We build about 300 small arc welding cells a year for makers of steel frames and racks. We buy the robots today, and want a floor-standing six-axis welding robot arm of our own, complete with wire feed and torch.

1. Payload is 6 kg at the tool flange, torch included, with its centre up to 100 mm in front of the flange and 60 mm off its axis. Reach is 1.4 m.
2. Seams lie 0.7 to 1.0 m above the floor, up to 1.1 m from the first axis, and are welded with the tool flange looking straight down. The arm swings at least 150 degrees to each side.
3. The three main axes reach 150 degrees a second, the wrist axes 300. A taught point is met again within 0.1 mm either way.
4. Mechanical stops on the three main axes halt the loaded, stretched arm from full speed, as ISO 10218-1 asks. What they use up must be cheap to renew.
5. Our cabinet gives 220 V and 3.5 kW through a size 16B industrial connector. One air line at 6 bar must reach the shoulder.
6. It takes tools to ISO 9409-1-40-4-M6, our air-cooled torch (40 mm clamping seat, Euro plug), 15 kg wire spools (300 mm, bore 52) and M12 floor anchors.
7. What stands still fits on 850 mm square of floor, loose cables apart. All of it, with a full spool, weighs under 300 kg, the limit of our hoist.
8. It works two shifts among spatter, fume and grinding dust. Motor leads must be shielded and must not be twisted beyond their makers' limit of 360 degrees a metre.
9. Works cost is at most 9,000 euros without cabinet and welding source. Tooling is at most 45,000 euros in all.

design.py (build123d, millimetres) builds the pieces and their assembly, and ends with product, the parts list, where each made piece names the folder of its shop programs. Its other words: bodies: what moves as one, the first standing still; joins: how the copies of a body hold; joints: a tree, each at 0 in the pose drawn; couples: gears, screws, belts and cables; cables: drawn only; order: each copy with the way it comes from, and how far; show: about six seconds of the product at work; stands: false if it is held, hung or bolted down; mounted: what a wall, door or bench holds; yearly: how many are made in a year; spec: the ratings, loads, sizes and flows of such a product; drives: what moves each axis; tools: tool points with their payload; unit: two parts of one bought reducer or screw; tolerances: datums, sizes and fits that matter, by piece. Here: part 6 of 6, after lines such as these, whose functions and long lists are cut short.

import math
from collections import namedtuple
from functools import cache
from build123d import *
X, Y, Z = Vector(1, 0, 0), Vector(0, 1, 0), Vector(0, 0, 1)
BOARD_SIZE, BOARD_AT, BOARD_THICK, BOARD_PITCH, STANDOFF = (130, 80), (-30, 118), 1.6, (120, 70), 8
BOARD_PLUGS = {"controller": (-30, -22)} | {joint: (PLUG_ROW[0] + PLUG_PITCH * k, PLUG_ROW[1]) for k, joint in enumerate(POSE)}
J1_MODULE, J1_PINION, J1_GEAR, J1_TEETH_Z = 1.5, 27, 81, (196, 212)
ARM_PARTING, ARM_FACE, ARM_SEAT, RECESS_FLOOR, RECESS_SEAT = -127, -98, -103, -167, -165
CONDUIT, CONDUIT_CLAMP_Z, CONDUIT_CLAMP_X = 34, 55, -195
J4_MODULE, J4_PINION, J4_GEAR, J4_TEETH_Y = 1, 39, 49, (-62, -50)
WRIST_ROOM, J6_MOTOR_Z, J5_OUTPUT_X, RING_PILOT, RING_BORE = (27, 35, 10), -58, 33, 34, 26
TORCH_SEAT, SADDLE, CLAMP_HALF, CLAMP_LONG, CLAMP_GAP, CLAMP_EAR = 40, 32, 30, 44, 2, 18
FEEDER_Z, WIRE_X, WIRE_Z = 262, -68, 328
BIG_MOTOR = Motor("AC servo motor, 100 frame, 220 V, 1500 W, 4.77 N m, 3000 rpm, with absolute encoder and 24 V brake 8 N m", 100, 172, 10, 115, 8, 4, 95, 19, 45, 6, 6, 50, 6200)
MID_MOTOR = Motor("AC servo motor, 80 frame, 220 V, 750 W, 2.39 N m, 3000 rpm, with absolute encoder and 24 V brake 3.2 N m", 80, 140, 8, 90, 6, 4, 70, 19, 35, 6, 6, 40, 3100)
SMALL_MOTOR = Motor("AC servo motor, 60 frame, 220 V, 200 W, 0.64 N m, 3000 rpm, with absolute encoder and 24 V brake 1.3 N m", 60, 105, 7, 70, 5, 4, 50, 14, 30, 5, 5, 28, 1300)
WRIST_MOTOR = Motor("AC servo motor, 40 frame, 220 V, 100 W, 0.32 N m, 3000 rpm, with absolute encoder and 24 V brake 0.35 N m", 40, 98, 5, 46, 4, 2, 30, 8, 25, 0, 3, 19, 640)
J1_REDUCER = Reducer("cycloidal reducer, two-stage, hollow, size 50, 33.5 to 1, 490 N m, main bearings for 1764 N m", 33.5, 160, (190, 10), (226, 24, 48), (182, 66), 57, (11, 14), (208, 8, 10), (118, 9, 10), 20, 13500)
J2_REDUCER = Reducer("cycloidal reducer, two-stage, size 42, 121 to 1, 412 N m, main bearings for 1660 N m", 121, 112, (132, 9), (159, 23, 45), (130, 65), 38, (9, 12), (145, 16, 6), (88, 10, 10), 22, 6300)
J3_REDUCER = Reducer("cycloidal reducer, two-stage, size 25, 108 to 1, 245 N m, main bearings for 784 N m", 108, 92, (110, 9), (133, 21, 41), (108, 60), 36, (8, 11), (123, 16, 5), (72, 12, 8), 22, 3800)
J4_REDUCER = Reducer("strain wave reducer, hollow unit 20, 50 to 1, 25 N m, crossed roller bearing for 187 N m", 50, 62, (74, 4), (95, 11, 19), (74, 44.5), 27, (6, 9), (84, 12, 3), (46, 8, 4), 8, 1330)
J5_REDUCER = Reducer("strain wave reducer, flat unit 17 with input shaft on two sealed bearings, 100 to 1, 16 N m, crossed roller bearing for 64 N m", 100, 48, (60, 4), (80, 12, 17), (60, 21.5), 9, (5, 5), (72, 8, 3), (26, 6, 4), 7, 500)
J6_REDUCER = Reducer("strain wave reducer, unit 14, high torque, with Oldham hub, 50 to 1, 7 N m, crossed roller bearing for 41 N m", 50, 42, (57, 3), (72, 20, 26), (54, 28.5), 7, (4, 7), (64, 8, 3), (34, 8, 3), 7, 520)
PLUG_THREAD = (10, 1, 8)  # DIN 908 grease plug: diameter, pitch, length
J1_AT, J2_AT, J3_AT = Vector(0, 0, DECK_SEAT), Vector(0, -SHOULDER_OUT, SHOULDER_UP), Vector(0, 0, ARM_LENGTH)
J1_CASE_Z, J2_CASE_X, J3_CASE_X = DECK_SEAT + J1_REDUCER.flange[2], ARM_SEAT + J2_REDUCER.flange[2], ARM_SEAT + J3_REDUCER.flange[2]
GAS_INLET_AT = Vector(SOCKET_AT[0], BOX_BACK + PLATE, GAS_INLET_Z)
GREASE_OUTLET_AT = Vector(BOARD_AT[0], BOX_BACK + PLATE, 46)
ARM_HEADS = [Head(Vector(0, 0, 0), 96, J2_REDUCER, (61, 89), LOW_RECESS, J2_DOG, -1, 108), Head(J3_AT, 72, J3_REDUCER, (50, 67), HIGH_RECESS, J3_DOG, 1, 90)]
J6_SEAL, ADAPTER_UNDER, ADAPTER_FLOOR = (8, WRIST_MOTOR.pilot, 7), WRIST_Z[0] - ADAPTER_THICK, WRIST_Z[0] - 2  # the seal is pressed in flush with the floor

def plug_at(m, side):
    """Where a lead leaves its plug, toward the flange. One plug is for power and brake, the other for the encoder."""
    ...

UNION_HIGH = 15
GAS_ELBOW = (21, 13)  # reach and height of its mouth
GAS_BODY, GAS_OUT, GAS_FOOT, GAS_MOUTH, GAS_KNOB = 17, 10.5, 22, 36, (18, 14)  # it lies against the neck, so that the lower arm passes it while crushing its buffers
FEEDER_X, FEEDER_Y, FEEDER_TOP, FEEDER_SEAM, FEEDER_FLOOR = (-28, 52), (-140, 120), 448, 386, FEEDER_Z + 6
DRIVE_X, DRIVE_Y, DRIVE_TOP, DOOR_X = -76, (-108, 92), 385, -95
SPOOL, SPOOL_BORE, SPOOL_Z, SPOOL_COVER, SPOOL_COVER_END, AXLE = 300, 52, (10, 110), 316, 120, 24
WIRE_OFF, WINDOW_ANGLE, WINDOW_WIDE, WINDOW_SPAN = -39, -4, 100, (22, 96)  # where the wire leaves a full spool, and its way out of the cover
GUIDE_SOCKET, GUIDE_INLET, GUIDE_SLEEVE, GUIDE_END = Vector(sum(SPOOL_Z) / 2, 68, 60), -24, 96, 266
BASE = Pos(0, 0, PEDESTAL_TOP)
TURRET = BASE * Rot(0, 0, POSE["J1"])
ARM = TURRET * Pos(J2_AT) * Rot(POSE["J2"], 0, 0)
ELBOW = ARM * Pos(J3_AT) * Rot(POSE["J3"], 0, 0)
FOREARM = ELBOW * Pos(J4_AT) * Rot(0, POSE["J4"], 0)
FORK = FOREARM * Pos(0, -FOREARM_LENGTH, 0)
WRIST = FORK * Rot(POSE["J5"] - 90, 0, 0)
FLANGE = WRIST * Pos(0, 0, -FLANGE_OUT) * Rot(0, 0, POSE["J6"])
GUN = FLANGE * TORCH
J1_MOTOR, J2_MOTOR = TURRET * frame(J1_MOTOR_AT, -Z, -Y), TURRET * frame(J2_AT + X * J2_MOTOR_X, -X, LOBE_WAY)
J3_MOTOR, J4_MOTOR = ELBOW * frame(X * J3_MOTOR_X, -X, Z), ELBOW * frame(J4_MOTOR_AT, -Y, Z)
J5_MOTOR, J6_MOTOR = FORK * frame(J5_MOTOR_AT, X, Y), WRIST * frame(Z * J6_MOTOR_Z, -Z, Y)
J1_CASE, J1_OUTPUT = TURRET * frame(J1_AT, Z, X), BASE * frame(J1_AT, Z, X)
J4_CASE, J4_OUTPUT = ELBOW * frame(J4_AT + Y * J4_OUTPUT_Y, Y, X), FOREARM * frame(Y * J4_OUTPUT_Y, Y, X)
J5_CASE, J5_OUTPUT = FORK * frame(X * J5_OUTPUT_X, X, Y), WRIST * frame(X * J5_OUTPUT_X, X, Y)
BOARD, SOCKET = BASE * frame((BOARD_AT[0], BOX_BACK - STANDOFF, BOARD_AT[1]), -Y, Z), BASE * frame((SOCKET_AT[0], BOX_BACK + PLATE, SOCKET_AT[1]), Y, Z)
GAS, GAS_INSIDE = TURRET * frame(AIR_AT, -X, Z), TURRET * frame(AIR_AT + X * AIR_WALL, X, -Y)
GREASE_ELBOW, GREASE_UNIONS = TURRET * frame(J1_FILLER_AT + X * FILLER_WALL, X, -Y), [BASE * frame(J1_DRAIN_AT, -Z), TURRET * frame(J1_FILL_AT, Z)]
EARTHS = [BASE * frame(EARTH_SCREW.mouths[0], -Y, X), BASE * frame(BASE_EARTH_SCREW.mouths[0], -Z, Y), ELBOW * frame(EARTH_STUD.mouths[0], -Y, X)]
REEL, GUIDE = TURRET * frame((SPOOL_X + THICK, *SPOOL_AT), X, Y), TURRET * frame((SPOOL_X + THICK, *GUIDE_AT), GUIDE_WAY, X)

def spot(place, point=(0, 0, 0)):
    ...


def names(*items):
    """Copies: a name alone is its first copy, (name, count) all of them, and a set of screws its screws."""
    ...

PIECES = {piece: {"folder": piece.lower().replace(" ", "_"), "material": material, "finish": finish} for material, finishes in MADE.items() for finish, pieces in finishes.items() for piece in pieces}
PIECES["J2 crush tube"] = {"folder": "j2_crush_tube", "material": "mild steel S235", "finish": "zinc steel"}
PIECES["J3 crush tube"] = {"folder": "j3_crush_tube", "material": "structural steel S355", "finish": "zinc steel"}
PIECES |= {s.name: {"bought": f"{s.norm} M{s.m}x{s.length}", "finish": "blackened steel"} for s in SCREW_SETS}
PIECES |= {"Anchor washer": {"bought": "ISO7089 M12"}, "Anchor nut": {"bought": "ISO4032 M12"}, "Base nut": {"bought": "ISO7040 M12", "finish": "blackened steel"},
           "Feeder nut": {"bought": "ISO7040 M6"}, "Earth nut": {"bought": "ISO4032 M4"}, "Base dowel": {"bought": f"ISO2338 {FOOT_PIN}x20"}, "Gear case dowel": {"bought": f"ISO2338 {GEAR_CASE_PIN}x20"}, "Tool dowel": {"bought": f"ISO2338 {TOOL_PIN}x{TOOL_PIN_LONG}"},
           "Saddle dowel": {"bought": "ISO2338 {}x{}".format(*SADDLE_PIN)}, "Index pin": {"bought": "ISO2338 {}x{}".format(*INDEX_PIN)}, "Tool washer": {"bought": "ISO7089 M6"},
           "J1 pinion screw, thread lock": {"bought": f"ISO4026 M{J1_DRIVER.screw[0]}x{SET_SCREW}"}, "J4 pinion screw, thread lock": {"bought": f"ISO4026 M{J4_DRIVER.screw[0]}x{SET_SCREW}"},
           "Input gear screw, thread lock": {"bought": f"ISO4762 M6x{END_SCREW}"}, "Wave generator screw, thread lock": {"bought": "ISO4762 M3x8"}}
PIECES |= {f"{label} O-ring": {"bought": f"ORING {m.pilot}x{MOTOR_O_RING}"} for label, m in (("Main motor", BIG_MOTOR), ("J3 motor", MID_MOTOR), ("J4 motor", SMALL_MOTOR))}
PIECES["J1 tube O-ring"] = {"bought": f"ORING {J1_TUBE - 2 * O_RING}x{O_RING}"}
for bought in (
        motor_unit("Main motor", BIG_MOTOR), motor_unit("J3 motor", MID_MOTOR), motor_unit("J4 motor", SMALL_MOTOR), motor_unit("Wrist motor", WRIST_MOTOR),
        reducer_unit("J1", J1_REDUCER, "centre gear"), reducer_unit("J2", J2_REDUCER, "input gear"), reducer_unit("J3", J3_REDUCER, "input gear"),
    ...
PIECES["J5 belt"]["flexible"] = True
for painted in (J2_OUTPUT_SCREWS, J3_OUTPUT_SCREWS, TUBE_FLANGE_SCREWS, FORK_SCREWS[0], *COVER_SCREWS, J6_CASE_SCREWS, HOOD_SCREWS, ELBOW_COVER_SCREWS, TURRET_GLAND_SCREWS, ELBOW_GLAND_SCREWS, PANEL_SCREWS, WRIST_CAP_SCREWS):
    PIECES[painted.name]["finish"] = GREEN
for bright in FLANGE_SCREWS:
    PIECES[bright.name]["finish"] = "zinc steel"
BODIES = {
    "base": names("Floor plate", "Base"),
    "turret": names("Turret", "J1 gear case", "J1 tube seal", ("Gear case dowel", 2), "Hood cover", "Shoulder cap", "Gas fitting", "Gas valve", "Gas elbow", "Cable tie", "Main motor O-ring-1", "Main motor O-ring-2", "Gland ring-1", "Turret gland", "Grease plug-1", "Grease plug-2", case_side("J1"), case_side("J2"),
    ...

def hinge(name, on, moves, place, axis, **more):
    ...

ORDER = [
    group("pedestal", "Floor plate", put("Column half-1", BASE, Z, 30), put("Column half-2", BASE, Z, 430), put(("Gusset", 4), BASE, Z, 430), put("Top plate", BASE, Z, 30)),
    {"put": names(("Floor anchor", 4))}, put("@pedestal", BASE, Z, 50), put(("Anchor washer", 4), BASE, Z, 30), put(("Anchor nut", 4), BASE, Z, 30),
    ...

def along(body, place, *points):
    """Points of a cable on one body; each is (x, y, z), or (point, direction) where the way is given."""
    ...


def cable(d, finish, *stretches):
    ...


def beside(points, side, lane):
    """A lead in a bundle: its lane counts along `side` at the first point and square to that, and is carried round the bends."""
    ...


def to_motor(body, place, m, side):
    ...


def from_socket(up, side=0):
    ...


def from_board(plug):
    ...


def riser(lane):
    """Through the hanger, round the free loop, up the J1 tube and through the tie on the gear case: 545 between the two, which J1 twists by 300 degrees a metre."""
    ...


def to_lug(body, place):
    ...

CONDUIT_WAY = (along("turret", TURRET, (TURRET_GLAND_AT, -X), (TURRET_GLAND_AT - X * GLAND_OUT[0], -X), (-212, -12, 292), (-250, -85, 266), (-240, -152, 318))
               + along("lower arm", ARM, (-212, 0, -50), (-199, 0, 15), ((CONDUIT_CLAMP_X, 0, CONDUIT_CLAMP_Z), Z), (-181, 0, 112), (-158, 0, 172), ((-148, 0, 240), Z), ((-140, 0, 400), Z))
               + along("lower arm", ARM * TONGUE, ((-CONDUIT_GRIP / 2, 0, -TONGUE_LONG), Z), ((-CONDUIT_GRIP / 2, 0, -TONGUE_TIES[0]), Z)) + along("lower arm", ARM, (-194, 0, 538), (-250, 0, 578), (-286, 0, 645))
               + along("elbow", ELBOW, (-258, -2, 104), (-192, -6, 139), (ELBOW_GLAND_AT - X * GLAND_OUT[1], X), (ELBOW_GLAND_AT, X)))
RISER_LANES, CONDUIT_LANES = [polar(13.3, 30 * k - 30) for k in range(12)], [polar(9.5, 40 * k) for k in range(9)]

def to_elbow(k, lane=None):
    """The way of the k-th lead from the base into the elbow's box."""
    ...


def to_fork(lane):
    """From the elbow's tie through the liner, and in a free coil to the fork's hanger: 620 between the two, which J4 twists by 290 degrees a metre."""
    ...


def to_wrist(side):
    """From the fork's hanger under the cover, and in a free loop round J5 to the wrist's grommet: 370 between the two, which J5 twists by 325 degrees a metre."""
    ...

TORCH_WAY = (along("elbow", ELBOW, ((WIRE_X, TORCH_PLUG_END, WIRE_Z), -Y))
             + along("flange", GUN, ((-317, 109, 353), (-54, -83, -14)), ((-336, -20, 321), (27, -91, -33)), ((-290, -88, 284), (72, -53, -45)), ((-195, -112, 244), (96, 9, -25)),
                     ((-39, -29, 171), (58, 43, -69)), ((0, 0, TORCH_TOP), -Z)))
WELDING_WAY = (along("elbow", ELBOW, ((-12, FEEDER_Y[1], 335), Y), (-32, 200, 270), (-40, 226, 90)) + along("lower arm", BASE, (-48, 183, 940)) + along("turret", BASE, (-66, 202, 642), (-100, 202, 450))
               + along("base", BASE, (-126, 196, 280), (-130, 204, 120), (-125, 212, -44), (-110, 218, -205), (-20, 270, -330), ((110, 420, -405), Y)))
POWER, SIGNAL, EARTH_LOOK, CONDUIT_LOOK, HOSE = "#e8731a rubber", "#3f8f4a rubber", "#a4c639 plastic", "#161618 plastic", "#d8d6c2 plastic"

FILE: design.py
# Supply, all from the cabinet by the base socket: six motor outputs of 220 V, three phases and PE (J1 and J2 6 A rated and 18 A peak, J3 4 and 12, J4 1.6 and 4.8, J5 and J6 1 and 3),
# with two of the socket's 10 A contacts to each phase of J1 to J3; the cabinet's breaker and each drive's overload trip guard them;
# 24 V 3 A for the six brakes, each by its own relay, in the motors' power leads; 5 V 1 A for the encoders, by the encoder board, whose 3.6 V cell keeps their turns while the cabinet is off.
# Each motor has a power lead from the socket and an encoder lead from its own plug on the board, uncut to the motor's two keyed plugs; all are screened robot cable for 360 degrees a metre, gripped on both sides of J1, J4 and J5.
# An encoder lead has three twisted pairs (data, 5 V, cell). Its screen goes by the plug's seventh pin, the board's ring and the standoffs, whose seats are left bare, to the connector plate, and on to the cabinet's cable.
# The power leads' screens end at the socket's PE and at the motors' frames.
# The stop buttons on cabinet and pendant cut the drives and drop the brakes.
# The socket's PE goes to earth screws on the connector plate and on the base and to the elbow cover's stud, whose seats are left bare, and runs on in each motor's power lead.
# The welding source feeds the feeder (24 V 4 A, 350 A welding current) by the leads behind the arm, and takes the current back from the work. They hang free to the floor, where their slack lies.
# With them come the collision sensor's pair (24 V, into the cabinet's stop circuit) and the gas, which goes to the feeder's solenoid valve and on in the torch cable. The feeder's water ports are idle with this torch.
# The arm's own service hose runs from the base's inlet to the turret's needle valve, and is shut there.
CABLES = [
    cable(7, SIGNAL, from_socket(30), along("base", BASE, ((21, 212, 94), (-3, 0, -2))), along("base", BOARD, ((*BOARD_PLUGS["controller"], BOARD_THICK + 8), -Z))),
    cable(8, POWER, from_socket(2, -8), riser(RISER_LANES[2]), along("turret", TURRET, (12, 18, 300)), to_motor("turret", J1_MOTOR, BIG_MOTOR, -1)),
    cable(6, SIGNAL, from_board("J1"), riser(RISER_LANES[3]), along("turret", TURRET, (-4, 20, 310)), to_motor("turret", J1_MOTOR, BIG_MOTOR, 1)),
    cable(8, POWER, from_socket(-14, 8), riser(RISER_LANES[0]), along("turret", TURRET, (18, -45, 312), (30, -112, 372), (66, -135, 398)), to_motor("turret", J2_MOTOR, BIG_MOTOR, 1)),
    cable(6, SIGNAL, from_board("J2"), riser(RISER_LANES[1]), along("turret", TURRET, (16, -36, 322), (28, -90, 385), (68, -111, 411)), to_motor("turret", J2_MOTOR, BIG_MOTOR, -1)),
    *[cable(d, finish, start, to_elbow(k), along("elbow", ELBOW, ((2, 6 * side, 162), X), ((35, 10 * side, 126), -Z), ((33.5, 10 * side, 70), -Z), ((58, 10 * side, 45), X)), to_motor("elbow", J3_MOTOR, MID_MOTOR, side))
      for d, finish, start, k, side in ((7, POWER, from_socket(-28, -8), 0, -1), (6, SIGNAL, from_board("J3"), 1, 1))],
    *[cable(5, finish, start, to_elbow(k), along("elbow", ELBOW, ((8 * side, 32, 135.5), Y)), to_motor("elbow", J4_MOTOR, SMALL_MOTOR, -side))
      for finish, start, k, side in ((POWER, from_socket(14, 8), 2, -1), (SIGNAL, from_board("J4"), 3, 1))],
    *[cable(4, finish, start, to_elbow(k), to_fork((-side, -1)), along("forearm", FORK, ((-17, 138.5, 4 * side), -X)), to_motor("forearm", J5_MOTOR, WRIST_MOTOR, side))
      for finish, start, k, side in ((POWER, from_socket(-14, -8), 4, 1), (SIGNAL, from_board("J5"), 5, -1))],
    *[cable(4, finish, start, to_elbow(k), to_fork((-side, 1)), to_wrist(side), along("wrist", J6_MOTOR, (plug_at(WRIST_MOTOR, -side), -Z)))
      for finish, start, k, side in ((POWER, from_socket(2, 8), 6, 1), (SIGNAL, from_board("J6"), 7, -1))],
    cable(3, EARTH_LOOK, from_socket(40, 10), along("base", BASE, ((61, 241, 141), Z)), to_lug("base", EARTHS[0])),
    cable(3, EARTH_LOOK, from_socket(-40, 10), along("base", BASE, (64, 185, 58), (60, 120, 86)), to_lug("base", EARTHS[1])),
    cable(3, EARTH_LOOK, from_socket(-40, -10), to_elbow(8, (-5, 0)), along("elbow", ELBOW, (-20, 16, 164), (6, 56, 160), (6, 82, 144)), to_lug("elbow", EARTHS[2])),
    cable(6, HOSE, along("base", BASE, (GAS_INLET_AT - Y * PLUG_THREAD[2], -Y), (52, 215, 150), (14, 170, 84)), riser((1, 0)), along("turret", TURRET, (-4, 4, 300), (-34, 16, 346), (-60, 50, 338)),
          along("turret", GAS_INSIDE, ((GAS_ELBOW[0], 0, GAS_ELBOW[1]), -X))),
    cable(6, HOSE, along("turret", GREASE_UNIONS[1], (Z * UNION_HIGH, Z)), along("turret", GREASE_ELBOW, ((GAS_ELBOW[0], 0, GAS_ELBOW[1]), -X))),
    cable(6, HOSE, along("base", GREASE_UNIONS[0], (Z * UNION_HIGH, Z)), along("base", BASE, (-60, 24, 52), (-78, 90, 42), (-66, 170, 42), (GREASE_OUTLET_AT - Y * PLUG_THREAD[2], Y))),
    cable(CONDUIT, CONDUIT_LOOK, CONDUIT_WAY),
    cable(38, "#2b2b2f plastic", TORCH_WAY),
    # The wire's liner is 2.8 m long: with bends of 150 it reaches the feeder wherever J2 and J3 stand.
    cable(9, "#161618 plastic", along("turret", GUIDE, (GUIDE_SOCKET + Z * GUIDE_END, Z)), along("turret", TURRET, (240, 1050, 860), (320, 1320, 915), (412, 1590, 985), (458, 1720, 1130)),
          along("lower arm", BASE, (430, 1600, 1282), (340, 1290, 1338), (235, 950, 1375)), along("elbow", ELBOW, (105, 640, 330), (-15, 340, 332), ((WIRE_X, DRIVE_Y[1] + 60, WIRE_Z), -Y))),
    cable(1.2, "copper", along("turret", REEL, (X.rotate(Axis.Z, WIRE_OFF) * (SPOOL / 2 - 8) + Z * GUIDE_SOCKET.X, Y.rotate(Axis.Z, WIRE_OFF))),
          along("turret", GUIDE, (GUIDE_SOCKET + Z * GUIDE_INLET, Z), (GUIDE_SOCKET + Z * GUIDE_END, Z))),
    cable(24, "#1b1a1a rubber", WELDING_WAY),
    cable(12, "#1b1a1a rubber", along("elbow", ELBOW, ((16, FEEDER_Y[1], 305), Y), (-6, 190, 250), (-16, 208, 90)), along("lower arm", BASE, (-26, 170, 940)), along("turret", BASE, (-48, 220, 642), (-84, 224, 450)),
          along("base", BASE, (-116, 222, 280), (-130, 252, 76), (-130, 287, -58), (-118, 275, -180), (-30, 290, -300), ((85, 420, -411), Y))),
    cable(8, HOSE, along("elbow", ELBOW, ((-14, FEEDER_Y[1], 292), Y), (-48, 180, 245), (-56, 204, 90)), along("lower arm", BASE, (-50, 160, 940), (-44, 150, 680)), along("turret", BASE, (-80, 150, 575), (-110, 152, 470)),
          along("base", BASE, (-114, 172, 334), (-134, 178, 220), (-152, 198, 40), (-132, 234, -190), (-40, 300, -345), ((65, 420, -413), Y))),
    cable(4, "#1b1a1a rubber", along("flange", GUN, ((-TORCH_SEAT / 2, 0, 55), -X), ((-36, 4, 75), Z)), [(body, here, -direction) for body, here, direction in beside(TORCH_WAY[:-1], -Z, (21, 0))[::-1]],
          along("elbow", ELBOW, (-88, -205, 304), (-102, -112, 260), (-100, -39, 229), (-86, 83, 183), (-62, 195, 70)), beside(WELDING_WAY, X, (-14, 0))[3:]),
]

# The seats of the three cycloidal reducers: a point on the axis, a way across it, and the diameter
H7_SEATS = {"Base": [(J1_AT + Z * 2, X, J1_REDUCER.output)], "J1 gear case": [(Z * (J1_CASE_Z + 9), X, J1_REDUCER.spigot[0])], "Turret": [(J2_AT + X * (J2_CASE_X + 9), Z, J2_REDUCER.spigot[0])],
            "Lower arm": [(head.at + X * (ARM_SEAT + 2), Y, head.reducer.output) for head in ARM_HEADS], "Elbow housing": [(X * (J3_CASE_X + 9), Z, J3_REDUCER.spigot[0])]}
# The J6 motor's pilot runs true to the reducer's seat, so that the Oldham hub has about 0.03 of runout to take up
J6_SEAT_AT, J6_PILOT_AT = [J6_REDUCER.spigot[0] / 2, 0, ADAPTER_FLOOR - 1], [WRIST_MOTOR.pilot / 2, 0, J6_MOTOR_Z - 2]
J6_SEATS = {"datums": [[J6_REDUCER.spigot[0] / 2 + 5, 0, ADAPTER_UNDER], J6_SEAT_AT], "features": [{"at": J6_SEAT_AT, "size": "H6"}, {"at": J6_PILOT_AT, "size": "H6", "position": 0.012}]}

product = {
    "name": "Six-axis arc welding robot arm on a pedestal",
    "yearly": 300,
    "pieces": PIECES,
    "bodies": BODIES,

    "joins": [*[[f"Column half-{k}", plate, "weld"] for k in (1, 2) for plate in ("Floor plate-1", "Top plate-1")], ["Column half-1", "Column half-2", "weld"],
              *[[f"Gusset-{k}", "Floor plate-1", "weld"] for k in range(1, 5)], *[[f"Gusset-{k}", f"Column half-{half}", "weld"] for k, half in ((1, 1), (2, 1), (3, 2), (4, 2))],
              *[[f"Base dowel-{k}", "Base-1", "press"] for k in (1, 2)], *[[f"Gear case dowel-{k}", "J1 gear case-1", "press"] for k in (1, 2)], ["Tool dowel-1", "Tool flange-1", "press"],
              ["Tool dowel-2", "Torch bracket-1", "press"], *[[pin, "Torch saddle-1", "press"] for pin in names(("Saddle dowel", 2), "Index pin")],
              *[[heel, "Lower arm-1", "glue"] for heel in names(("J2 crush tube", 2), ("J3 crush tube", 2))], *[[f"{joint} dog buffer-{k}", f"{joint} crush tube-{k}", "glue"] for joint in ("J2", "J3") for k in (1, 2)],
              *[[f"Conduit tie-{k}", "Conduit bracket-1", "tie"] for k in (1, 2)],
              ["J1 tube seal-1", "J1 gear case-1", "press"], ["J4 liner seal-1", "Elbow housing-1", "press"], ["J6 shaft seal-1", "J6 adapter-1", "press"], ["J4 liner-1", "Forearm hub-1", "glue"],
              ["J5 bearing outer ring-1", "Wrist fork-1", "press"], ["Circlip-1", "Support ring-1", "snap"], *[[f"Stop buffer-{k}", "Stop block-1", "glue"] for k in (1, 2)],
              ["Torch clamp-1", "Torch body-1", "clamp"]],
    "joints": [hinge("J1", "base", "turret", TURRET, Z), hinge("J2", "turret", "lower arm", ARM, X), hinge("J3", "lower arm", "elbow", ELBOW, X),
               hinge("J4", "elbow", "forearm", FOREARM, Y), hinge("J5", "forearm", "wrist", WRIST, X), hinge("J6", "wrist", "flange", FLANGE, Z),
               hinge("J1 input", "turret", "J1 input", J1_CASE, Z), hinge("J1 rotor", "turret", "J1 rotor", J1_MOTOR, -Z), hinge("J2 rotor", "turret", "J2 rotor", J2_MOTOR, -Z),
               hinge("J3 rotor", "elbow", "J3 rotor", J3_MOTOR, -Z), hinge("J4 input", "elbow", "J4 input", J4_CASE, Z), hinge("J4 rotor", "elbow", "J4 rotor", J4_MOTOR, -Z),
               hinge("J5 input", "forearm", "J5 input", J5_CASE, Z), hinge("J5 rotor", "forearm", "J5 rotor", J5_MOTOR, Z), hinge("J6 rotor", "wrist", "J6 rotor", J6_MOTOR, -Z),
               hinge("spool", "turret", "spool", REEL, Z, holds_by=["Spool hub-1", "Spool axle-1"])],
    "couples": [{"follows": "J1 input", "drive": "J1", "ratio": -J1_REDUCER.ratio, "between": ["J1 centre gear-1", "J1 crankshafts-1"], "unit": True},
                {"follows": "J1 rotor", "drive": "J1 input", "ratio": -J1_GEAR / J1_PINION, "between": ["J1 pinion-1", "J1 centre gear-1"]},
                {"follows": "J2 rotor", "drive": "J2", "ratio": J2_REDUCER.ratio, "between": ["J2 input gear-1", "J2 crankshafts-1"], "unit": True},
                {"follows": "J3 rotor", "drive": "J3", "ratio": -J3_REDUCER.ratio, "between": ["J3 input gear-1", "J3 crankshafts-1"], "unit": True},
                {"follows": "J4 input", "drive": "J4", "ratio": -J4_REDUCER.ratio, "between": ["J4 wave generator-1", "J4 reducer output-1"], "unit": True},
                {"follows": "J4 rotor", "drive": "J4 input", "ratio": -J4_GEAR / J4_PINION, "between": ["J4 pinion-1", "J4 gear-1"]},
                {"follows": "J5 input", "drive": "J5", "ratio": -J5_REDUCER.ratio, "between": ["J5 wave generator-1", "J5 reducer output-1"], "unit": True},
                {"follows": "J5 rotor", "drive": "J5 input", "between": ["Motor pulley-1", "Reducer pulley-1"], "belt": "J5 belt-1"},
                {"follows": "J6 rotor", "drive": "J6", "ratio": -J6_REDUCER.ratio, "between": ["J6 wave generator-1", "J6 reducer output-1"], "unit": True}],
    # Each is the lesser of the reducer's rating and the motor's torque through the gearing, at 80% (cycloidal) or 70% (strain wave), rounded down.
    "drives": [{"joint": joint, "by": [f"{label} stator-{k}", f"{label} rotor-{k}"], "rated": rated, "peak": peak, "speed": speed, "brake": True}
               for joint, label, k, rated, peak, speed in (("J1", "Main motor", 1, 380, 1100, 175), ("J2", "Main motor", 2, 412, 1029, 175), ("J3", "J3 motor", 1, 205, 610, 200),
                                                           ("J4", "J4 motor", 1, 25, 56, 400), ("J5", "Wrist motor", 1, 16, 34, 360), ("J6", "Wrist motor", 2, 6.9, 18, 600))],
    "tools": [{"on": "Tool flange-1", "at": spot(FLANGE), "payload_kg": 6}],
    "cables": CABLES,
    "order": ORDER,
    "show": [{"move": {"J1": -45, "J2": 38, "J3": 6, "J4": -40, "J5": -18, "J6": 60}, "seconds": 1.4}, {"move": {"J2": 50, "J3": 4}, "seconds": 0.6},
             {"move": {"J1": 0, "J2": 42, "J3": 16, "J4": 0, "J5": -30, "J6": 0}, "seconds": 1.3, "steady": True}, {"move": {"J1": 45, "J2": 50, "J3": 4, "J4": 40, "J5": -18, "J6": -60}, "seconds": 1.3, "steady": True},
             {"move": {"J1": 125, "J2": 10, "J3": -15, "J4": 0, "J5": 10, "J6": 0}, "seconds": 1.2}, {"move": {"J1": 0, "J2": 0, "J3": 0, "J5": 0}, "seconds": 1.2}],
    "tolerances": {piece: {"features": [{"at": list(at + side * d / 2), "size": "H7"} for at, side, d in seats]} for piece, seats in H7_SEATS.items()} | {"J6 adapter": J6_SEATS},
    "stands": False,
    "mounted": names(("Floor anchor", 4), "Floor plate"),
    "spec": {"grams": 249000, "volts": 220, "watts": 3500,
             "flows": [{"of": "air", "bar": 6, "in": spot(GAS_INSIDE, (GAS_ELBOW[0] - 2, 0, GAS_ELBOW[1])), "out": spot(GAS, (GAS_MOUTH - 2, 0, GAS_OUT)), "bore": 3}]},
}
